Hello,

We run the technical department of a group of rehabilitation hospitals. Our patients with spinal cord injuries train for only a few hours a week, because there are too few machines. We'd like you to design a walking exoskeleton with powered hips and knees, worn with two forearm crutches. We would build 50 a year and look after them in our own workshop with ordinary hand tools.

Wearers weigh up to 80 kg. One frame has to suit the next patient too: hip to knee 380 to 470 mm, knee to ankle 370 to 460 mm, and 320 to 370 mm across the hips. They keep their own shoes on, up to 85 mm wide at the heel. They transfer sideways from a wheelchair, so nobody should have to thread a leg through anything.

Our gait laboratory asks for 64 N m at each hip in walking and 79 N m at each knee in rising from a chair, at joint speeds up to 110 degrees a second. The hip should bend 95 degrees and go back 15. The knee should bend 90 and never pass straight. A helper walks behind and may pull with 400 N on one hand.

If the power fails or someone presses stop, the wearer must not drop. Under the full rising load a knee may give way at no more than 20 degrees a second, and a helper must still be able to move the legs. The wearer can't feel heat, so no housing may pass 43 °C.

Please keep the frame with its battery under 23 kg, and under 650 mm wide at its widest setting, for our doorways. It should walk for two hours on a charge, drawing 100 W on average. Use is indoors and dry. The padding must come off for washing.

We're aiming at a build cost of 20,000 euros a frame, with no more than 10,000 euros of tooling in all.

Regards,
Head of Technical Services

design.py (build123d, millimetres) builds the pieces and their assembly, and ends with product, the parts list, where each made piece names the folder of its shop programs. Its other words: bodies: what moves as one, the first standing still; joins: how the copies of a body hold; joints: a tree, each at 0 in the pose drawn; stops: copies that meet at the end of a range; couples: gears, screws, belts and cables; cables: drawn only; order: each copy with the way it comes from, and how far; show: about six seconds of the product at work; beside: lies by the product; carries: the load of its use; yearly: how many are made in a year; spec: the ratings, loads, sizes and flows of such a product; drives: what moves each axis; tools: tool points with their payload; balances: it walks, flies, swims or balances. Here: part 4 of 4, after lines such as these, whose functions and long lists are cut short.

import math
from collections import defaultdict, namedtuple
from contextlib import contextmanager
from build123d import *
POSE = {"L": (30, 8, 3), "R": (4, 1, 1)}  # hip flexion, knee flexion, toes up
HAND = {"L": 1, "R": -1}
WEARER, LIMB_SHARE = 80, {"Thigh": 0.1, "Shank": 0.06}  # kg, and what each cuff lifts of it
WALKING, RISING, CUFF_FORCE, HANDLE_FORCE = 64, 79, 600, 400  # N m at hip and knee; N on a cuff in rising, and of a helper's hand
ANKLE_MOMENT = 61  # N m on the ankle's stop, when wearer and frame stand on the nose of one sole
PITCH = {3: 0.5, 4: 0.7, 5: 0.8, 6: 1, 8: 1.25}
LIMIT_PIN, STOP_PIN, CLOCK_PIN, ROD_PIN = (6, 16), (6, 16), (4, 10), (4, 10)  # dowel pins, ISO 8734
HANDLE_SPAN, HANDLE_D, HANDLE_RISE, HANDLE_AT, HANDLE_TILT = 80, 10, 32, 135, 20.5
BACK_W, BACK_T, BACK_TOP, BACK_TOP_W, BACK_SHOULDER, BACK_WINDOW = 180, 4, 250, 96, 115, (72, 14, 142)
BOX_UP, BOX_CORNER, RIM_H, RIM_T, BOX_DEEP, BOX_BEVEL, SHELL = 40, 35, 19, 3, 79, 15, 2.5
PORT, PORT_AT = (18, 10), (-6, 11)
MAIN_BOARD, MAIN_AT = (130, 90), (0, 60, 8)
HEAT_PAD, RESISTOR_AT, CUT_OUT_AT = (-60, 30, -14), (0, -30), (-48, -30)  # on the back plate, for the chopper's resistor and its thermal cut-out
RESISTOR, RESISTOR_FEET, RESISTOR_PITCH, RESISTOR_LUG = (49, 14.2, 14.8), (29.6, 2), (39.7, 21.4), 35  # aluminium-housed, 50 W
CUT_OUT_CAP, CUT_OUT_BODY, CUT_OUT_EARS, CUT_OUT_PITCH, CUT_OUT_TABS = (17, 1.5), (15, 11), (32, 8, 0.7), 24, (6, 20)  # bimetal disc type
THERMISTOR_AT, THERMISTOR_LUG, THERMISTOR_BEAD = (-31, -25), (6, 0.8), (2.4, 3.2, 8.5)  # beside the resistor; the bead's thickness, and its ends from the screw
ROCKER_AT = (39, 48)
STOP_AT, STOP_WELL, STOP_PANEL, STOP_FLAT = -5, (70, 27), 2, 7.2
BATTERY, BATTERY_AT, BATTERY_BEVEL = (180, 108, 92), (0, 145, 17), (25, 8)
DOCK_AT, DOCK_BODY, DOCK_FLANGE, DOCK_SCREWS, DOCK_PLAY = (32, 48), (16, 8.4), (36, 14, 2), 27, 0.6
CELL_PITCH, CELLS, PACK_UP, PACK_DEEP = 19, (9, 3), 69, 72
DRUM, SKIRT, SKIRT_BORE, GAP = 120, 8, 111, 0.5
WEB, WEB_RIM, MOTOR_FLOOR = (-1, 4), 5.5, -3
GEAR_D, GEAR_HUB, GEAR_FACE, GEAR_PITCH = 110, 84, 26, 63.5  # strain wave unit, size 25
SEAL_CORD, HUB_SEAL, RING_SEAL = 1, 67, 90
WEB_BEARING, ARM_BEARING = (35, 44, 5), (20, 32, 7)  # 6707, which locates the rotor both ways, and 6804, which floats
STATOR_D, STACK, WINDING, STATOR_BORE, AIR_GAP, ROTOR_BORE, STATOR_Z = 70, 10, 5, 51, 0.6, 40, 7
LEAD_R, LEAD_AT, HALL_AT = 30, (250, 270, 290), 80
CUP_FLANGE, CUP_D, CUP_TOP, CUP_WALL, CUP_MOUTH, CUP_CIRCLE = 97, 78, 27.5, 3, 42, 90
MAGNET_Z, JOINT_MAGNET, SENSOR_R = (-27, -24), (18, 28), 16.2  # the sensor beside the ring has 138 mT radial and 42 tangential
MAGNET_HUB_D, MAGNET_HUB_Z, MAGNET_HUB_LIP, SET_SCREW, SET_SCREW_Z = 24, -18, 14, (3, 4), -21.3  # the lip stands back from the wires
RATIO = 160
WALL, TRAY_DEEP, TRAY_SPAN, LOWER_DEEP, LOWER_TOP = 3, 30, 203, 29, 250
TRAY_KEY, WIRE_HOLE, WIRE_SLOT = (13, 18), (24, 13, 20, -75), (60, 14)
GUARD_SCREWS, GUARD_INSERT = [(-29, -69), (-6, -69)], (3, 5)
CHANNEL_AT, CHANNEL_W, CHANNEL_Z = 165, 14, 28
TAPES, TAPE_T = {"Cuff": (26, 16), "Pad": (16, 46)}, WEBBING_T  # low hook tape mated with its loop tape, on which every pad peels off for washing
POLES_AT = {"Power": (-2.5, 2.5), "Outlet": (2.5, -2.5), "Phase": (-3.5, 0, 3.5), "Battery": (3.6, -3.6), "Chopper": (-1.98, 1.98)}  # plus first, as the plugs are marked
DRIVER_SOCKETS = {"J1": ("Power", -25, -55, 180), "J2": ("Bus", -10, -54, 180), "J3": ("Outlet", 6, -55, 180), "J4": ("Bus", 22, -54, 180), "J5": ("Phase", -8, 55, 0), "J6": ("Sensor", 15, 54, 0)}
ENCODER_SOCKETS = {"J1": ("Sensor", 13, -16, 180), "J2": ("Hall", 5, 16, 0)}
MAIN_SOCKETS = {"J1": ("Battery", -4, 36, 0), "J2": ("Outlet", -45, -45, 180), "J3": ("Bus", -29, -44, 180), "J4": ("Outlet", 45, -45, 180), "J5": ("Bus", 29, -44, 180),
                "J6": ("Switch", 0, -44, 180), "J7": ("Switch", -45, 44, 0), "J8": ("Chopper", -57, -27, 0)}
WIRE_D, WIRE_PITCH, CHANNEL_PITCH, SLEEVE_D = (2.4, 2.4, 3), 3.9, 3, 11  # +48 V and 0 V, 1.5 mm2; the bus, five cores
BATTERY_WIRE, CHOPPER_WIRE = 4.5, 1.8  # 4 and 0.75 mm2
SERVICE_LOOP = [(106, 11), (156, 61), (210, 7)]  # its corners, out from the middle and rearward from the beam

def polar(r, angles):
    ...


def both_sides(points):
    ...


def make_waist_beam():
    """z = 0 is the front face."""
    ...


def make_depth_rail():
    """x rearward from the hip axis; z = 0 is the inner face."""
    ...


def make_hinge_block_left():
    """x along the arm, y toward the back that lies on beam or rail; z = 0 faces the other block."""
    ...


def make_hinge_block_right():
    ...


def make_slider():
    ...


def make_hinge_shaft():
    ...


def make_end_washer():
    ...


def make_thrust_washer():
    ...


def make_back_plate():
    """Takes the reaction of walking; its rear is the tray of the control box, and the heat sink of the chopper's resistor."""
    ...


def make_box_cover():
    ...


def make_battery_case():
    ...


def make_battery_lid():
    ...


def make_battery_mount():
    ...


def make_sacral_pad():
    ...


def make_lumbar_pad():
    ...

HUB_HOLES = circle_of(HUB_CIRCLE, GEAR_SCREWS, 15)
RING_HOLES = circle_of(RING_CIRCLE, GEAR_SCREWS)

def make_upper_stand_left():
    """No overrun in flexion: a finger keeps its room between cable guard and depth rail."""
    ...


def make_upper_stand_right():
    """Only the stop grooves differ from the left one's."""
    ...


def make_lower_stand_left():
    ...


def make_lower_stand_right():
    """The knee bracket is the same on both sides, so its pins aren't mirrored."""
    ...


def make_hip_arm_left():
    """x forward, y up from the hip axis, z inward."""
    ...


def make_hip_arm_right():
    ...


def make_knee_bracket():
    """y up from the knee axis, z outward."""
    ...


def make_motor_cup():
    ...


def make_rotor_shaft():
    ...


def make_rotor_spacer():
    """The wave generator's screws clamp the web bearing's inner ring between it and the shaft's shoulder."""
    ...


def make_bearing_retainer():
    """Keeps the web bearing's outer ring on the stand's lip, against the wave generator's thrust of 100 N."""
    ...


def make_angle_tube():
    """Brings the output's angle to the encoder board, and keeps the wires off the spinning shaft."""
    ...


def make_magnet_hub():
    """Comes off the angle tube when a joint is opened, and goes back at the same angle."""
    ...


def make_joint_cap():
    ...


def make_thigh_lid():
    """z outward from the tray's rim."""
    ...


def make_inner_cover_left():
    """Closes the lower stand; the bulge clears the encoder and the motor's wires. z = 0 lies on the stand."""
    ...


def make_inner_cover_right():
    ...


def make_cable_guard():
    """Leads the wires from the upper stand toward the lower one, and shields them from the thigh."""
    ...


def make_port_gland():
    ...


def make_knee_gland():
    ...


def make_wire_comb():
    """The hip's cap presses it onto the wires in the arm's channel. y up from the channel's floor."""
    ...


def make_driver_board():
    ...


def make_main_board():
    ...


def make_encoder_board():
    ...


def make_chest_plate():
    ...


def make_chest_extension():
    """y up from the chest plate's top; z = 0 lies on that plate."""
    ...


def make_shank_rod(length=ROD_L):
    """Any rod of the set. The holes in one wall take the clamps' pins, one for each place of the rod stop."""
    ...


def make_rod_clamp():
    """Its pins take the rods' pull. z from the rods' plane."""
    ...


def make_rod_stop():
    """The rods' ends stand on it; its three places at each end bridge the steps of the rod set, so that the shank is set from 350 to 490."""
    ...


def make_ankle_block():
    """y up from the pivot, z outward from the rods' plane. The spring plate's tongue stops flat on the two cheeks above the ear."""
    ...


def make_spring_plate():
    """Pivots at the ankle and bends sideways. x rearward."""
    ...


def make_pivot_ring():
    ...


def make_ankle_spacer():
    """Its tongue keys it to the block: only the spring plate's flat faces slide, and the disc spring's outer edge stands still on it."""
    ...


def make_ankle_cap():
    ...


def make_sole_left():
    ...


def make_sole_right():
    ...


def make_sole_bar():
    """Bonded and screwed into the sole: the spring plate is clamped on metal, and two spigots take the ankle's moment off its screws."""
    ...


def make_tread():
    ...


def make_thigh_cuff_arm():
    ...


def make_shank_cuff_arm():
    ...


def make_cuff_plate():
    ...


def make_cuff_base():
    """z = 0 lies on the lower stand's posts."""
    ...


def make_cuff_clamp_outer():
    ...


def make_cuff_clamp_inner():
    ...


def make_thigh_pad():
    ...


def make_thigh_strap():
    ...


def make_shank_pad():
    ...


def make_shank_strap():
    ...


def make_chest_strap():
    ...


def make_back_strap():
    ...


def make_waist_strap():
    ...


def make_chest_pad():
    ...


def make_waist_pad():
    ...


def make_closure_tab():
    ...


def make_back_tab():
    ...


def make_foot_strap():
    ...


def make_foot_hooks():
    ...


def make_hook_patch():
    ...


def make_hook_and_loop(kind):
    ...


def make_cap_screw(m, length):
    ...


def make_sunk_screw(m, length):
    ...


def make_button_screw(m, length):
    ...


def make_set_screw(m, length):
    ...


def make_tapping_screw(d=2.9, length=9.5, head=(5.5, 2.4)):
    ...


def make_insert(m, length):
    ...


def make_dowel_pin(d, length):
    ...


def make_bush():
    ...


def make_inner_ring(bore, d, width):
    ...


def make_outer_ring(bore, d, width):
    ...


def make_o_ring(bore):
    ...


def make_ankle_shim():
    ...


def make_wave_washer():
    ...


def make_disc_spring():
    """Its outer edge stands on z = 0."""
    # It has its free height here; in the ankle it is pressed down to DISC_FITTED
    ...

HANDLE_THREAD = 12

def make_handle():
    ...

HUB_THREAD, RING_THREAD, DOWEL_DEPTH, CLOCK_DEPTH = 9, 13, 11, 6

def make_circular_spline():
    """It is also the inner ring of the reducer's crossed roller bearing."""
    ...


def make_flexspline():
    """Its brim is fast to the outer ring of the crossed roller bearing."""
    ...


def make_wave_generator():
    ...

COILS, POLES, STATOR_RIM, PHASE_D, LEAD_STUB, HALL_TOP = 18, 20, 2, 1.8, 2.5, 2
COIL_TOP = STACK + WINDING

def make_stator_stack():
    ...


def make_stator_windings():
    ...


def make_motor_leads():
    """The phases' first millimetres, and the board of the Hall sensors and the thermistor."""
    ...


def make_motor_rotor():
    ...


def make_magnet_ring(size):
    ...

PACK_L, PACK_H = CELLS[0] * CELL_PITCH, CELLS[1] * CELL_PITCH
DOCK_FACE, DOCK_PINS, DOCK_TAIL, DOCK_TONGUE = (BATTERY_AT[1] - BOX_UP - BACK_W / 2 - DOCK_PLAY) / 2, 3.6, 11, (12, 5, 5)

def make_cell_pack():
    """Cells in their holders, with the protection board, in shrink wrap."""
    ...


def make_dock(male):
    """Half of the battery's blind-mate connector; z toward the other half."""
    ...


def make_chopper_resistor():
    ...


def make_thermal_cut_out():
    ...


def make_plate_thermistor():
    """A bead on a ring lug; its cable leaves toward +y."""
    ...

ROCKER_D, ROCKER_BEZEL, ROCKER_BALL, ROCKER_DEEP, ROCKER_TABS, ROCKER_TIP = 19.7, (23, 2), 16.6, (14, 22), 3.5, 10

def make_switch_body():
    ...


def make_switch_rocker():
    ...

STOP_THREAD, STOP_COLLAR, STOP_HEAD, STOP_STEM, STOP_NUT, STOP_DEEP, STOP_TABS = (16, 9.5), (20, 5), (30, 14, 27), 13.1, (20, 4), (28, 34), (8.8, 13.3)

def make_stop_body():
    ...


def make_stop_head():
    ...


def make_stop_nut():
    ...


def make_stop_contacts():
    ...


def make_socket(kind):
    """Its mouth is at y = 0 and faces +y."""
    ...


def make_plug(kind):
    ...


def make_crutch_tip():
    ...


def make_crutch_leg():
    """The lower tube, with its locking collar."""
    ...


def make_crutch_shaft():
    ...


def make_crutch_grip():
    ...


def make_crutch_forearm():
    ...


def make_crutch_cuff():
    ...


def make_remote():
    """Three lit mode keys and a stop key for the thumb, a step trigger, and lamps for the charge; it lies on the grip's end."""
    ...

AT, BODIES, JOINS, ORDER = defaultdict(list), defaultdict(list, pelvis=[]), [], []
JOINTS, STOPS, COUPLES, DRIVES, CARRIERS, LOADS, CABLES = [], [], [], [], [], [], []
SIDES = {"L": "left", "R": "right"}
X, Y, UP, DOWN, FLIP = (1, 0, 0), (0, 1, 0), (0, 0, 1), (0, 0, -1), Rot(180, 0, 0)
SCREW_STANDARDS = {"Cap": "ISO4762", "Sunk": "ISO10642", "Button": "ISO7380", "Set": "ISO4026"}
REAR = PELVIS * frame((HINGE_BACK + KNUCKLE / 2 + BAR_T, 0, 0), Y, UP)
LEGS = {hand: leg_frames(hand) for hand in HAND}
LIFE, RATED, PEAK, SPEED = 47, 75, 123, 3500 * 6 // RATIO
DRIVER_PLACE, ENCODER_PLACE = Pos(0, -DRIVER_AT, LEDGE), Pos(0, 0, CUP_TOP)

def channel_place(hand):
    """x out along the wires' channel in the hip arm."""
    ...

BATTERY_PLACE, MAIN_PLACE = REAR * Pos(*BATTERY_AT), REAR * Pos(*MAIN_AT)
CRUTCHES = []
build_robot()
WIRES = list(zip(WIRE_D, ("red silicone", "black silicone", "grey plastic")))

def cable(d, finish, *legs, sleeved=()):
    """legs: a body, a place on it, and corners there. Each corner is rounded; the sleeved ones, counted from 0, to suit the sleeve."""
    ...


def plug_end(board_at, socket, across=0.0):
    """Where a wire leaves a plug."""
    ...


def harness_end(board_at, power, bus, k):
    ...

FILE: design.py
def drive_wires(thigh, place):
    over = CUP_TOP + 2.8
    for k, (x, y) in enumerate(polar(LEAD_R, LEAD_AT)):
        end = plug_end(DRIVER_PLACE, DRIVER_SOCKETS["J5"], POLES_AT["Phase"][k])
        cable(PHASE_D, ("yellow silicone", "green silicone", "blue silicone")[k],
              (thigh, place, (x, y, STATOR_Z + COIL_TOP + LEAD_STUB), (x, y, over), (x, -50, over), (end.X, end.Y + 12, end.Z), end))
    end, (x, y) = plug_end(ENCODER_PLACE, ENCODER_SOCKETS["J2"]), polar(LEAD_R, [HALL_AT])[0]
    cable(2, "black plastic", (thigh, place, (x, y, STATOR_Z + COIL_TOP + HALL_TOP), (x, y, end.Z), end))
    start, end = plug_end(ENCODER_PLACE, ENCODER_SOCKETS["J1"]), plug_end(DRIVER_PLACE, DRIVER_SOCKETS["J6"])
    cable(3, "black plastic", (thigh, place, start, (start.X, -50, start.Z), (end.X, end.Y + 12, end.Z), end))


def leg_wires(hand):
    """From the main board, under the waist hinge and through the hip's axis to its driver; from there, in a loop that has 170 to spare for the thigh's length, to the knee's.
    Between box and hip they hang in a sleeved loop 220 long: the widest and deepest waist takes 190 of it, open or shut. Every opening on the way passes their plugs."""
    s, side, leg = HAND[hand], SIDES[hand], LEGS[hand]
    hip, thigh, knee_at = f"{side} hip", f"{side} thigh", leg.knee * FLIP
    sockets, high, low = [MAIN_SOCKETS[j] for j in (("J2", "J3") if s > 0 else ("J4", "J5"))], TRAY_DEEP + 3.5, TRAY_DEEP + 0.2
    rim, floor = DRUM / 2 + 19, -CHANNEL_Z - WIRE_D[2] / 2

    def service_loop(up):
        return [(-s * out, up, back) for out, back in SERVICE_LOOP]

    cable(SLEEVE_D, "black fabric", ("pelvis", REAR, (-s * BACK_W / 2, *PORT_AT), *service_loop(PORT_AT[0])),
          (hip, channel_place(hand), (rim, 0, floor), (DRUM / 2 + 0.5, 0, floor)))
    for k, (d, finish) in enumerate(WIRES):
        lane, wide, start = CHANNEL_PITCH * (k - 1), WIRE_PITCH * (k - 1), harness_end(Pos(*MAIN_AT), *sockets, k)
        port = PORT_AT[0] - wide
        end = harness_end(DRIVER_PLACE, DRIVER_SOCKETS["J1"], DRIVER_SOCKETS["J2"], k)
        cable(d, finish,
              ("pelvis", REAR, start, (start.X, port - 4, start.Z), (-s * 62, port - 4, start.Z), (-s * 78, port, PORT_AT[1]), *service_loop(port)),
              (hip, channel_place(hand), (rim, -s * lane, floor), (0, -s * lane, floor)),
              (thigh, leg.thigh, (lane, 0, high), (lane, -110, high), (end.X, -190, high), (end.X, end.Y - 12, high), (end.X, end.Y - 12, end.Z), end), sleeved=range(4, 8))
        start = harness_end(DRIVER_PLACE, DRIVER_SOCKETS["J3"], DRIVER_SOCKETS["J4"], k)
        x, turn = -WIRE_HOLE[2] + wide, start.Y - 12
        cable(d, finish,
              (thigh, leg.thigh, start, (start.X, turn, start.Z), (start.X + 16, turn, low), (start.X + 16, -195, low), (36 + lane, -170, low), (36 + lane, -125 + lane, low),
               (4 - lane, -125 + lane, low), (4 - lane, -180 + lane, low), (-32 + lane, -180 + lane, low), (-32 + lane, -115 - lane, low), (x, -105 - lane, low), (x, WIRE_HOLE[3], low), (x, WIRE_HOLE[3], -(LOWER_DEEP + WIRE_SLOT[1]) / 2)),
              (thigh, knee_at, (x, 6 - LOWER_TOP, (LOWER_DEEP + WIRE_SLOT[1]) / 2), (end.X, end.Y - 7, end.Z), end))
    drive_wires(thigh, leg.thigh)
    drive_wires(thigh, knee_at)


def box_wires():
    """Those that go to the cover are long enough to lift it and reach their plugs."""
    main_at = Pos(*MAIN_AT)
    for s, (_, finish) in zip((1, -1), WIRES):
        x, tail, end = DOCK_AT[0] - s * DOCK_PINS, BOX_UP + BACK_W / 2 - DOCK_TAIL, plug_end(main_at, MAIN_SOCKETS["J1"], POLES_AT["Battery"][s < 0])
        turn, z = MAIN_AT[1] + s * DOCK_PINS, DOCK_AT[1]
        cable(BATTERY_WIRE, finish, ("pelvis", BATTERY_PLACE, (x, PACK_UP - PACK_H / 2, z - BATTERY_AT[2]), (x, DOCK_TAIL, z - BATTERY_AT[2])))
        cable(BATTERY_WIRE, finish, ("pelvis", REAR, (x, tail, z), (x, turn, z), (end.X, turn, z), (end.X, end.Y, z), end))
        y, end = ROCKER_AT[0] + s * ROCKER_TABS, plug_end(main_at, MAIN_SOCKETS["J7"], -s * 1.9)
        x, top, z = end.X + 24, end.Y + 10 - s, ROCKER_AT[1]
        cable(1.2, "white plastic", ("pelvis", REAR, (ROCKER_DEEP[1] - BACK_W / 2, y, z), (x, y, z), (x, top, z), (end.X, top, z), (end.X, top, end.Z), end))
        for near in (1, -1):
            x, y, end = s * STOP_TABS[0] / 2, STOP_AT + near * STOP_TABS[1] / 2, plug_end(main_at, MAIN_SOCKETS["J6"], -s * (1.25 + 0.63 * near))
            out, rise, back, low, high = s * (18 - 3 * near), y - 5 * (near > 0), end.Y - 6 + 1.5 * near, MAIN_AT[2] - 1, BOX_DEEP - STOP_WELL[1] - 8
            cable(1.2, "orange plastic", ("pelvis", REAR, (x, y, BOX_DEEP - STOP_WELL[1] - STOP_DEEP[1]), (x, y, low), (out, rise, low), (out, rise, high),
                                          (out, back, high), (out, back, end.Z), (end.X, back, end.Z), end))


def chopper_wires():
    """From the drive rail through the thermal cut-out and the resistor to the chopper's transistor."""
    plus, switched = (plug_end(Pos(*MAIN_AT), MAIN_SOCKETS["J8"], pole) for pole in POLES_AT["Chopper"])
    tabs = [Vector(CUT_OUT_AT[0] + s * CUT_OUT_TABS[0], CUT_OUT_AT[1], MAIN_AT[2] + CUT_OUT_TABS[1]) for s in (-1, 1)]
    lugs = [Vector(RESISTOR_AT[0] + s * RESISTOR_LUG, RESISTOR_AT[1] - 1, MAIN_AT[2] + RESISTOR[2] / 2) for s in (-1, 1)]
    over, behind = tabs[0].Z + 7, RESISTOR_AT[1] - 12
    for corners in ((plus, (plus.X, plus.Y, over), (tabs[0].X, tabs[0].Y, over), tabs[0]),
                    (tabs[1], (tabs[1].X, tabs[1].Y, over), (lugs[0].X, behind, over), (lugs[0].X, behind, lugs[0].Z), lugs[0]),
                    (switched, (switched.X, switched.Y, over), (switched.X, CUT_OUT_AT[1] + 12, over), (-20, behind, over), (lugs[1].X, behind, over), (lugs[1].X, behind, lugs[1].Z), lugs[1])):
        cable(CHOPPER_WIRE, "brown silicone", ("pelvis", REAR, *corners))


def thermistor_wire():
    """Two cores, under the main board to the rocker's plug, which has two poles to spare. To free the cover, the rocker's wires are pulled off its tabs."""
    (x, y), end = THERMISTOR_AT, plug_end(Pos(*MAIN_AT), MAIN_SOCKETS["J7"])
    high, low, turn = MAIN_AT[2] + THERMISTOR_BEAD[0] / 2, RIM_T + 1, end.Y + 5
    cable(1.2, "black plastic", ("pelvis", REAR, (x, y + THERMISTOR_BEAD[2], high), (x, 0, high), (x, 12, low), (x, MAIN_AT[1], low), (end.X, turn, low), (end.X, turn, end.Z), end))


leg_wires("L")
leg_wires("R")
box_wires()
chopper_wires()
thermistor_wire()


# ================================================================ Assembly

def copies(name, piece):
    return [place * piece for place in AT[name]]


if __name__ == "__main__":
    assembly = Compound(children=[
        *copies("Waist beam", make_waist_beam()),  # Waist beam
        *copies("Depth rail", make_depth_rail()),  # Depth rail
        *copies("Hinge block left", make_hinge_block_left()),  # Hinge block left
        *copies("Hinge block right", make_hinge_block_right()),  # Hinge block right
        *copies("Slider", make_slider()),  # Slider
        *copies("Hinge shaft", make_hinge_shaft()),  # Hinge shaft
        *copies("End washer", make_end_washer()),  # End washer
        *copies("Thrust washer", make_thrust_washer()),  # Thrust washer
        *copies("Back plate", make_back_plate()),  # Back plate
        *copies("Box cover", make_box_cover()),  # Box cover
        *copies("Battery case", make_battery_case()),  # Battery case
        *copies("Battery lid", make_battery_lid()),  # Battery lid
        *copies("Battery mount", make_battery_mount()),  # Battery mount
        *copies("Sacral pad", make_sacral_pad()),  # Sacral pad
        *copies("Lumbar pad", make_lumbar_pad()),  # Lumbar pad
        *copies("Upper stand left", make_upper_stand_left()),  # Upper stand left
        *copies("Upper stand right", make_upper_stand_right()),  # Upper stand right
        *copies("Lower stand left", make_lower_stand_left()),  # Lower stand left
        *copies("Lower stand right", make_lower_stand_right()),  # Lower stand right
        *copies("Hip arm left", make_hip_arm_left()),  # Hip arm left
        *copies("Hip arm right", make_hip_arm_right()),  # Hip arm right
        *copies("Knee bracket", make_knee_bracket()),  # Knee bracket
        *copies("Motor cup", make_motor_cup()),  # Motor cup
        *copies("Rotor shaft", make_rotor_shaft()),  # Rotor shaft
        *copies("Rotor spacer", make_rotor_spacer()),  # Rotor spacer
        *copies("Bearing retainer", make_bearing_retainer()),  # Bearing retainer
        *copies("Angle tube", make_angle_tube()),  # Angle tube
        *copies("Magnet hub", make_magnet_hub()),  # Magnet hub
        *copies("Joint cap", make_joint_cap()),  # Joint cap
        *copies("Thigh lid", make_thigh_lid()),  # Thigh lid
        *copies("Inner cover left", make_inner_cover_left()),  # Inner cover left
        *copies("Inner cover right", make_inner_cover_right()),  # Inner cover right
        *copies("Cable guard", make_cable_guard()),  # Cable guard
        *copies("Port gland", make_port_gland()),  # Port gland
        *copies("Knee gland", make_knee_gland()),  # Knee gland
        *copies("Wire comb", make_wire_comb()),  # Wire comb
        *copies("Driver board", make_driver_board()),  # Driver board
        *copies("Main board", make_main_board()),  # Main board
        *copies("Encoder board", make_encoder_board()),  # Encoder board
        *copies("Chest plate", make_chest_plate()),  # Chest plate
        *copies("Chest extension", make_chest_extension()),  # Chest extension
        *copies("Shank rod", make_shank_rod()),  # Shank rod
        *copies("Rod clamp", make_rod_clamp()),  # Rod clamp
        *copies("Rod stop", make_rod_stop()),  # Rod stop
        *copies("Ankle block", make_ankle_block()),  # Ankle block
        *copies("Spring plate", make_spring_plate()),  # Spring plate
        *copies("Pivot ring", make_pivot_ring()),  # Pivot ring
        *copies("Ankle spacer", make_ankle_spacer()),  # Ankle spacer
        *copies("Ankle cap", make_ankle_cap()),  # Ankle cap
        *copies("Sole left", make_sole_left()),  # Sole left
        *copies("Sole right", make_sole_right()),  # Sole right
        *copies("Sole bar", make_sole_bar()),  # Sole bar
        *copies("Tread", make_tread()),  # Tread
        *copies("Thigh cuff arm", make_thigh_cuff_arm()),  # Thigh cuff arm
        *copies("Shank cuff arm", make_shank_cuff_arm()),  # Shank cuff arm
        *copies("Cuff plate", make_cuff_plate()),  # Cuff plate
        *copies("Cuff base", make_cuff_base()),  # Cuff base
        *copies("Cuff clamp outer", make_cuff_clamp_outer()),  # Cuff clamp outer
        *copies("Cuff clamp inner", make_cuff_clamp_inner()),  # Cuff clamp inner
        *copies("Thigh pad", make_thigh_pad()),  # Thigh pad
        *copies("Thigh strap", make_thigh_strap()),  # Thigh strap
        *copies("Shank pad", make_shank_pad()),  # Shank pad
        *copies("Shank strap", make_shank_strap()),  # Shank strap
        *copies("Chest strap", make_chest_strap()),  # Chest strap
        *copies("Back strap", make_back_strap()),  # Back strap
        *copies("Waist strap", make_waist_strap()),  # Waist strap
        *copies("Chest pad", make_chest_pad()),  # Chest pad
        *copies("Waist pad", make_waist_pad()),  # Waist pad
        *copies("Closure tab", make_closure_tab()),  # Closure tab
        *copies("Back tab", make_back_tab()),  # Back tab
        *copies("Foot strap", make_foot_strap()),  # Foot strap
        *copies("Foot hooks", make_foot_hooks()),  # Foot hooks
        *copies("Hook patch", make_hook_patch()),  # Hook patch
        *copies("Cuff hook and loop", make_hook_and_loop("Cuff")),  # Cuff hook and loop
        *copies("Pad hook and loop", make_hook_and_loop("Pad")),  # Pad hook and loop
        *copies("Cap screw M3x8", make_cap_screw(3, 8)),  # Cap screw M3x8
        *copies("Cap screw M3x12", make_cap_screw(3, 12)),  # Cap screw M3x12
        *copies("Cap screw M3x20", make_cap_screw(3, 20)),  # Cap screw M3x20
        *copies("Cap screw M4x16", make_cap_screw(4, 16)),  # Cap screw M4x16
        *copies("Cap screw M5x12", make_cap_screw(5, 12)),  # Cap screw M5x12
        *copies("Cap screw M5x14", make_cap_screw(5, 14)),  # Cap screw M5x14
        *copies("Cap screw M5x16", make_cap_screw(5, 16)),  # Cap screw M5x16
        *copies("Cap screw M6x16", make_cap_screw(6, 16)),  # Cap screw M6x16
        *copies("Sunk screw M3x6", make_sunk_screw(3, 6)),  # Sunk screw M3x6
        *copies("Sunk screw M3x8", make_sunk_screw(3, 8)),  # Sunk screw M3x8
        *copies("Sunk screw M3x10", make_sunk_screw(3, 10)),  # Sunk screw M3x10
        *copies("Sunk screw M4x8", make_sunk_screw(4, 8)),  # Sunk screw M4x8
        *copies("Sunk screw M4x12", make_sunk_screw(4, 12)),  # Sunk screw M4x12
        *copies("Sunk screw M4x16", make_sunk_screw(4, 16)),  # Sunk screw M4x16
        *copies("Sunk screw M5x10", make_sunk_screw(5, 10)),  # Sunk screw M5x10
        *copies("Sunk screw M5x12", make_sunk_screw(5, 12)),  # Sunk screw M5x12
        *copies("Sunk screw M5x14", make_sunk_screw(5, 14)),  # Sunk screw M5x14
        *copies("Sunk screw M5x16", make_sunk_screw(5, 16)),  # Sunk screw M5x16
        *copies("Sunk screw M5x20", make_sunk_screw(5, 20)),  # Sunk screw M5x20
        *copies("Sunk screw M8x20", make_sunk_screw(8, 20)),  # Sunk screw M8x20
        *copies("Button screw M3x5", make_button_screw(3, 5)),  # Button screw M3x5
        *copies("Button screw M3x6", make_button_screw(3, 6)),  # Button screw M3x6
        *copies("Button screw M5x10", make_button_screw(5, 10)),  # Button screw M5x10
        *copies("Set screw M3x4", make_set_screw(*SET_SCREW)),  # Set screw M3x4
        *copies("Tapping screw 2.9x9.5", make_tapping_screw()),  # Tapping screw 2.9x9.5
        *copies("Insert M3", make_insert(*GUARD_INSERT)),  # Insert M3
        *copies("Dowel pin 4x10", make_dowel_pin(4, 10)),  # Dowel pin 4x10
        *copies("Dowel pin 6x16", make_dowel_pin(6, 16)),  # Dowel pin 6x16
        *copies("Bush", make_bush()),  # Bush
        *copies("Arm bearing inner ring", make_inner_ring(*ARM_BEARING)),  # Arm bearing inner ring
        *copies("Web bearing inner ring", make_inner_ring(*WEB_BEARING)),  # Web bearing inner ring
        *copies("Arm bearing outer ring", make_outer_ring(*ARM_BEARING)),  # Arm bearing outer ring
        *copies("Web bearing outer ring", make_outer_ring(*WEB_BEARING)),  # Web bearing outer ring
        *copies("Hub seal", make_o_ring(HUB_SEAL)),  # Hub seal
        *copies("Ring seal", make_o_ring(RING_SEAL)),  # Ring seal
        *copies("Disc spring", make_disc_spring()),  # Disc spring
        *copies("Ankle shim", make_ankle_shim()),  # Ankle shim
        *copies("Wave washer", make_wave_washer()),  # Wave washer
        *copies("Handle", make_handle()),  # Handle
        *copies("Circular spline", make_circular_spline()),  # Circular spline
        *copies("Flexspline", make_flexspline()),  # Flexspline
        *copies("Wave generator", make_wave_generator()),  # Wave generator
        *copies("Stator stack", make_stator_stack()),  # Stator stack
        *copies("Stator windings", make_stator_windings()),  # Stator windings
        *copies("Motor leads", make_motor_leads()),  # Motor leads
        *copies("Motor rotor", make_motor_rotor()),  # Motor rotor
        *copies("Joint encoder ring", make_magnet_ring(JOINT_MAGNET)),  # Joint encoder ring
        *copies("Cell pack", make_cell_pack()),  # Cell pack
        *copies("Dock plug", make_dock(True)),  # Dock plug
        *copies("Dock socket", make_dock(False)),  # Dock socket
        *copies("Chopper resistor", make_chopper_resistor()),  # Chopper resistor
        *copies("Thermal cut-out", make_thermal_cut_out()),  # Thermal cut-out
        *copies("Plate thermistor", make_plate_thermistor()),  # Plate thermistor
        *copies("Switch body", make_switch_body()),  # Switch body
        *copies("Switch rocker", make_switch_rocker()),  # Switch rocker
        *copies("Stop body", make_stop_body()),  # Stop body
        *copies("Stop head", make_stop_head()),  # Stop head
        *copies("Stop nut", make_stop_nut()),  # Stop nut
        *copies("Stop contacts", make_stop_contacts()),  # Stop contacts
        *copies("Bus socket", make_socket("Bus")),  # Bus socket
        *copies("Hall socket", make_socket("Hall")),  # Hall socket
        *copies("Phase socket", make_socket("Phase")),  # Phase socket
        *copies("Power socket", make_socket("Power")),  # Power socket
        *copies("Outlet socket", make_socket("Outlet")),  # Outlet socket
        *copies("Battery socket", make_socket("Battery")),  # Battery socket
        *copies("Chopper socket", make_socket("Chopper")),  # Chopper socket
        *copies("Switch socket", make_socket("Switch")),  # Switch socket
        *copies("Sensor socket", make_socket("Sensor")),  # Sensor socket
        *copies("Bus plug", make_plug("Bus")),  # Bus plug
        *copies("Hall plug", make_plug("Hall")),  # Hall plug
        *copies("Phase plug", make_plug("Phase")),  # Phase plug
        *copies("Power plug", make_plug("Power")),  # Power plug
        *copies("Outlet plug", make_plug("Outlet")),  # Outlet plug
        *copies("Battery plug", make_plug("Battery")),  # Battery plug
        *copies("Chopper plug", make_plug("Chopper")),  # Chopper plug
        *copies("Switch plug", make_plug("Switch")),  # Switch plug
        *copies("Bus terminator", make_plug("Bus")),  # Bus terminator
        *copies("Sensor plug", make_plug("Sensor")),  # Sensor plug
        *copies("Crutch tip", make_crutch_tip()),  # Crutch tip
        *copies("Crutch leg", make_crutch_leg()),  # Crutch leg
        *copies("Crutch shaft", make_crutch_shaft()),  # Crutch shaft
        *copies("Crutch grip", make_crutch_grip()),  # Crutch grip
        *copies("Crutch forearm", make_crutch_forearm()),  # Crutch forearm
        *copies("Crutch cuff", make_crutch_cuff()),  # Crutch cuff
        *copies("Remote", make_remote()),  # Remote
    ])


def made(material, finish, *names):
    return {name: {"folder": name.lower().replace(" ", "_"), "material": material, "finish": finish} for name in names}


def unit(name, parts):
    """A bought unit's pieces, each with its material, finish and grams."""
    return {part: {"bought": name, "material": material, "finish": finish, "grams": grams} for part, (material, finish, grams) in parts.items()}


def threads(m, points, start, end, male=False, pitch=None):
    return [{"male": male, "d": m, "pitch": pitch or PITCH[m], "from": [round(x, 3), round(y, 3), start], "to": [round(x, 3), round(y, 3), end]} for x, y in points]


CONNECTORS = {"Power": ("XT30PW power connector, 2 poles, 15 A, 30 A peak", "yellow plastic", 1.5),
              "Outlet": ("XT30PW power connector, female on the board, 2 poles, 15 A, 30 A peak", "yellow plastic", 1.5), "Phase": ("MR30PW motor connector, 3 poles, 15 A, 30 A peak", "yellow plastic", 1.8),
              "Battery": ("XT60 power connector, upright, 2 poles, 30 A, 60 A peak", "yellow plastic", 3.5), "Chopper": ("JST VH latching connector, upright, 2 poles, 10 A", "white plastic", 0.7),
              "Switch": ("JST GH latching connector, 4 poles, 1 A", "white plastic", 0.2), "Bus": ("JST GH latching connector, 5 poles, 1 A", "white plastic", 0.25),
              "Hall": ("JST GH latching connector, 6 poles, 1 A", "white plastic", 0.3), "Sensor": ("JST GH latching connector, 10 poles, 1 A", "white plastic", 0.4)}
BLACK = "#1b1b1d anodised aluminium"
PIECES = {
    **made("aluminium 6061-T6", BLACK, "Slider", "End washer", "Chest extension"),
    **made("aluminium 7075-T6", BLACK, "Waist beam", "Depth rail", "Hinge block left", "Hinge block right", "Back plate", "Hip arm left", "Hip arm right"),
    **made("aluminium 7075-T6", "aluminium", "Knee bracket", "Ankle block", "Cuff clamp outer", "Cuff clamp inner", "Cuff plate"),
    **made("aluminium 6061-T6", "aluminium", "Upper stand left", "Upper stand right", "Lower stand left", "Lower stand right", "Motor cup", "Angle tube", "Magnet hub", "Rod stop", "Sole bar", "Cuff base"),
    **made("aluminium 7075-T6", "#3a3a3e anodised aluminium", "Chest plate"),
    **made("alloy steel 42CrMo4", "nickel", "Thigh cuff arm", "Shank cuff arm", "Ankle cap"),
    **made("alloy steel 42CrMo4", "steel", "Hinge shaft", "Rotor shaft", "Rotor spacer"),
    **made("stainless steel 304", "stainless steel", "Bearing retainer"),
    **made("alloy steel 42CrMo4", "blackened steel", "Shank rod", "Rod clamp"),
    **made("stainless spring steel 301", "stainless steel", "Spring plate"),
    **made("phosphor bronze", "bronze", "Thrust washer", "Ankle spacer", "Pivot ring"),
    **made("PA12", "white plastic", "Thigh lid", "Joint cap", "Inner cover left", "Inner cover right", "Cable guard", "Box cover"),
    **made("PA12", "black plastic", "Battery case", "Battery lid", "Battery mount"),
    **made("PA12", "#4a4d55 plastic", "Sole left", "Sole right"),
    **made("rubber", "black rubber", "Tread", "Port gland", "Knee gland", "Wire comb"),
    **made("foam", "black foam", "Thigh pad", "Shank pad", "Chest pad", "Waist pad", "Sacral pad", "Lumbar pad"),
    **made("fabric", "black fabric", "Thigh strap", "Shank strap", "Chest strap", "Back strap", "Waist strap", "Foot strap"),
    **{name: {"bought": f"hook tape for hook-and-loop closures, heavy, sew-on, cut to {size}", "material": "fabric", "finish": "black fabric", "grams": grams}
       for name, size, grams in (("Closure tab", "195 x 48", 4), ("Back tab", "125 x 48", 2.5), ("Hook patch", "52 x 46", 1), ("Foot hooks", "50 x 46", 1))},
    **{f"{kind} hook and loop": {"bought": f"reclosable hook-and-loop pair, low-profile, washable, cut to {w} x {h}", "material": "fabric", "finish": "black fabric", "grams": round(w * h / 2000, 1)}
       for kind, (w, h) in TAPES.items()},
    **made("FR4", "green", "Driver board", "Encoder board", "Main board"),
    **{name: {"bought": f"{SCREW_STANDARDS[name.split()[0]]} {name.split()[-1]}", "finish": "blackened steel" if "M3" in name else "zinc steel"}
       for name in AT if name.split()[0] in SCREW_STANDARDS and "screw" in name},
    "Tapping screw 2.9x9.5": {"bought": "TAPPING 2.9x9.5"},
    "Insert M3": {"bought": "INSERT M{}x{}".format(*GUARD_INSERT)},
    "Hub seal": {"bought": f"ORING {HUB_SEAL}x{SEAL_CORD}"}, "Ring seal": {"bought": f"ORING {RING_SEAL}x{SEAL_CORD}"},
    "Arm bearing inner ring": {"bought": "BEARING 6804"}, "Arm bearing outer ring": {"bought": "BEARING 6804"},
    **unit("ball bearing 6707 C3 with non-contact seals, 35 x 44 x 5", {"Web bearing inner ring": ("bearing steel", "steel", 6), "Web bearing outer ring": ("bearing steel", "steel", 10)}),
    **{f"Dowel pin {d}x{length}": {"bought": f"hardened dowel pin {d} m6 x {length}, steel, ISO 8734", "material": "hardened steel, 60 HRC", "finish": "ground steel",
                                   "grams": round(0.00616 * d * d * length, 2)} for d, length in (LIMIT_PIN, STOP_PIN, CLOCK_PIN, ROD_PIN)},
    **unit("wrapped composite bush 15 x 17 x 15", {"Bush": ("mild steel strip with sintered bronze and PTFE lining", "tin-plated steel", 5.7)}),
    **unit("disc spring DIN 2093 C, 40 x 20.4 x 1, 1020 N", {"Disc spring": ("spring steel 51CrV4", "phosphated, dark grey", 7.3)}),
    **unit("wave spring washer for bearing 6201, 31.6 x 26.4 x 0.4, 50 N", {"Wave washer": ("spring steel", "bright steel", 0.74)}),
    **unit("laminated shim washer 5.5 x 19.8 x 0.6, six leaves of 0.1", {"Ankle shim": ("stainless steel", "stainless steel", 1.3)}),
    **unit("bow handle 10 x 80, M5", {"Handle": ("aluminium", BLACK, 27)}),
    **unit(f"strain wave reducer, flat hat unit 25 with crossed roller bearing, {RATIO} to 1, {LIFE} N m rated, {RATED} average, {PEAK} peak, outer ring ordered with threads and three slip-fit pin holes",
           {"Circular spline": ("alloy steel", "steel", 320), "Flexspline": ("alloy steel", "steel", 490), "Wave generator": ("alloy steel", "steel", 100)}),
    **unit("frameless servo motor, stator 70, 48 V, 7.2 A, 0.75 N m, 3500 rpm, with Hall sensors, thermistor and side-dressed leads",
           {"Stator stack": ("laminated silicon steel", "steel", 89.2), "Stator windings": ("copper, potted", "copper", 102.9),
            "Motor rotor": ("steel ring with neodymium magnets", "nickel", 71.6), "Motor leads": ("copper wire in ptfe, glass-epoxy board", "green", 2.9)}),
    **unit("encoder ring magnet 28 x 18 x 3, magnetised across", {"Joint encoder ring": ("neodymium", "nickel", 8.1)}),
    **unit("lithium-ion battery pack 13S2P, 48 V, 243 Wh, 30 A, with protection board, fuse and thermistor", {"Cell pack": ("18650 cells in shrink wrap", "blue plastic", 1300)}),
    **unit("self-aligning blind-mate battery connector, 2 poles, 30 A", {"Dock plug": ("pa6, brass", "black plastic", 6), "Dock socket": ("pa6, brass", "black plastic", 6)}),
    **unit("aluminium-housed wirewound chassis resistor, 22 ohm, 50 W, 250 W for 20 s", {"Chopper resistor": ("aluminium, ceramic", "#c9a545 anodised aluminium", 32)}),
    **unit("bimetal thermal cut-out, opens at 60 C, manual reset, 48 V 5 A", {"Thermal cut-out": ("phenolic, aluminium, brass", "black plastic", 4)}),
    **unit("ring-lug thermistor M3, 10 kohm, with two-core cable", {"Plate thermistor": ("copper, epoxy", "nickel", 0.5)}),
    **unit("round rocker switch, hole 20, on-off, 10 A 250 V", {"Switch body": ("pa6", "black plastic", 4.1), "Switch rocker": ("pc", "black plastic", 1.6)}),
    **unit("emergency stop button 16 mm, 30 mm head, twist release, 2 NC",
           {"Stop body": ("pa6", "black plastic", 5), "Stop head": ("pa6", "red plastic", 6), "Stop nut": ("pa6", "grey plastic", 1.5), "Stop contacts": ("pa6", "grey plastic", 5)}),
    **{f"{kind} {half}": {"bought": name, "material": "pa6, brass", "finish": finish, "grams": grams} for kind, (name, finish, grams) in CONNECTORS.items() for half in ("socket", "plug")},
    **unit(CONNECTORS["Bus"][0], {"Bus terminator": ("pa6, brass", "white plastic", 0.3)}),  # the bus's plug, with 120 ohm crimped in between its CAN poles
    **unit("forearm crutch, adjustable, 130 kg",
           {"Crutch tip": ("rubber", "#e6bf8c rubber", 110), "Crutch leg": ("aluminium", BLACK, 90), "Crutch shaft": ("aluminium", "#1f4f9e anodised aluminium", 150),
            "Crutch grip": ("pa6", "grey plastic", 110), "Crutch forearm": ("aluminium", "#1f4f9e anodised aluminium", 42), "Crutch cuff": ("pa6", "#9aa3a8 plastic", 60)}),
    **unit("sealed wireless remote with 3 lit mode keys, stop key, trigger, charge lamps and vibration alarm, self-adhesive", {"Remote": ("abs", "grey plastic", 35)}),
}
PIECES["Disc spring"]["flexible"] = PIECES["Wave washer"]["flexible"] = True
PIECES["Handle"]["threads"] = threads(5, both_sides([(HANDLE_SPAN / 2, 0)]), 0, HANDLE_THREAD)
PIECES["Circular spline"]["threads"] = threads(4, HUB_HOLES, WEB[1], WEB[1] + HUB_THREAD)
PIECES["Flexspline"]["threads"] = threads(4, RING_HOLES, GEAR_FACE, GEAR_FACE - RING_THREAD)
PIECES["Stop body"]["threads"] = threads(STOP_THREAD[0], [(0, 0)], -STOP_THREAD[1], -0.5, True, 1)
PIECES["Stop nut"]["threads"] = threads(STOP_THREAD[0], [(0, 0)], -STOP_PANEL - STOP_NUT[1], -STOP_PANEL, False, 1)

# Hip, knee and ankle of the left and the right leg: two steps, then the left foot onto a stair. Only the ground turns an ankle; in the air its friction keeps it as it left the floor.
# The swing is high enough for a shoe's toe, 190 ahead of the pivot, to clear by 50 with the ankle at 0, and by 25 if it has been pushed 10 degrees down.
TOE_OFF = 15
STANCE, HEEL_DOWN, LOADED, PUSH_OFF, SWING, FORWARD = POSE["R"], (24, 4, 0), (12, 8, 0), (-10, 6, TOE_OFF), (42, 72, TOE_OFF), (36, 12, TOE_OFF)
LIFT, STAIR, REACH = (80, 80, TOE_OFF), (72, 71, POSE["L"][2]), POSE["L"]
GAIT = [(HEEL_DOWN, PUSH_OFF), (LOADED, SWING), (STANCE, FORWARD), (PUSH_OFF, HEEL_DOWN), (SWING, LOADED), (LIFT, STANCE), (STAIR, STANCE), (REACH, STANCE)]


def stride(poses):
    return {f"{SIDES[hand]} {joint}": angle - now for hand, pose in zip(SIDES, poses) for joint, angle, now in zip(("hip", "knee", "ankle"), pose, POSE[hand])}


product = {
    "name": "Walking exoskeleton",
    "yearly": 50,
    "pieces": PIECES,
    "bodies": dict(BODIES),
    "joins": JOINS,
    "joints": JOINTS,
    "stops": STOPS,
    "couples": COUPLES,
    "drives": DRIVES,
    "tools": CARRIERS,
    "carries": [{"on": ["Sole right-1"], "newtons": round(9.81 * WEARER, -1)}],
    "balances": True,  # the wearer keeps the balance, on his crutches; empty, it is parked on a chair
    "beside": CRUTCHES,
    # Battery rail: 48 V (39 to 54.6; the controller ends the walk at 43), 30 A, on 4 mm2 from the cell pack through the dock connector to the main board's J1, an XT60, and its 30 A fuse.
    # Drive rail: 48 V; each driver draws 7.5 A at most, enough for 75 N m at full speed. It is precharged through 50 ohm, then closed by the main board's
    #   high-side switch. Behind a 15 A fuse for each leg it leaves on 1.5 mm2 by J2 (left) and J4 (right), enters the hip driver's J1, and goes on from its J3
    #   to the knee driver's J1.
    # Chopper (J8): above 57 V it burns what the motors give back in the resistor on the back plate, 150 W for the seconds of a sit-down and 25 W on average.
    #   The controller reads the transistor's drain, and opens the rail if it sticks on; without software, the cut-out in series opens when the plate reaches 60 C.
    #   A thermistor beside the resistor, on the two spare poles of J7, makes the controller warn and sit the wearer down before the plate passes 41 C.
    # Logic: 5 V, 1 A from the main board's converter, which the rocker switch (J7) enables; each board makes its own 3.3 V.
    #   5 V, 0 V, the CAN pair and the SAFE line run in the bus cable from J3 (left) and J5 (right) to the hip driver's J2, and from its J4 to the knee driver's J2,
    #   so the encoders stay alive in a stop. A terminator in each knee driver's J4 ends the bus.
    # Stop button (J6), for the helper, two channels without software: one contact opens the high-side switch and the precharge; the other breaks SAFE,
    #   which enables each driver's 12 V for its gates and its brake's release. The wearer's stop key on the remote, a lost radio link or a fault holds all joints under power.
    # Each motor: three phases, 7.2 A, limited to 11 A by the reducer's peak torque, from its driver's J5. Its Hall sensors commutate it and count 9600 steps
    #   to a turn of the joint. They and its thermistor go to the encoder board's J2, and reach the driver's J6 with the absolute joint angle from that board's J1.
    #   A second thermistor lies at the driver's bridge; the controller warns and sits the wearer down before the housings pass 41 C.
    #   Past 90 degrees of flexion, where the cable guard nears the depth rail, the hip's motor only follows the wearer's lean, and gives no torque toward the rail.
    # Brake: without 12 V, or with its bridge disabled or its controller in reset, each driver rectifies the motor's own voltage into a 5.6 ohm resistor and a transistor
    #   that holds the current to 6 A. That brakes with 85 N m, 120 at most, at any speed: the reducers' drag keeps the wearer upright, a bent knee under 79 N m sinks
    #   at 13 degrees a second, and a helper's 100 N at the ankle moves it at 8. The controller tests it through its shunt at each start. There are no friction brakes and no fans.
    # The trunk's inertial sensor, the receiver of the crutch's remote and the sounder for low charge and faults are on the main board; the remote shows mode and charge.
    "cables": CABLES,
    "order": ORDER,
    "show": [{"move": stride(poses), "seconds": 0.85} for poses in GAIT],
    # 20 kg for the frame with its battery, and an estimated 1.2 kg for the crutches.
    "spec": {"grams": 21200, "volts": 48, "watts": 100, "run_hours": 2,
             "loads": [*LOADS, *({"joint": f"{side} {joint}", "newton_metres": torque} for side in SIDES.values() for joint, torque in (("hip", WALKING), ("knee", RISING))),
                       {"joint": "left ankle", "newton_metres": ANKLE_MOMENT}]},
}
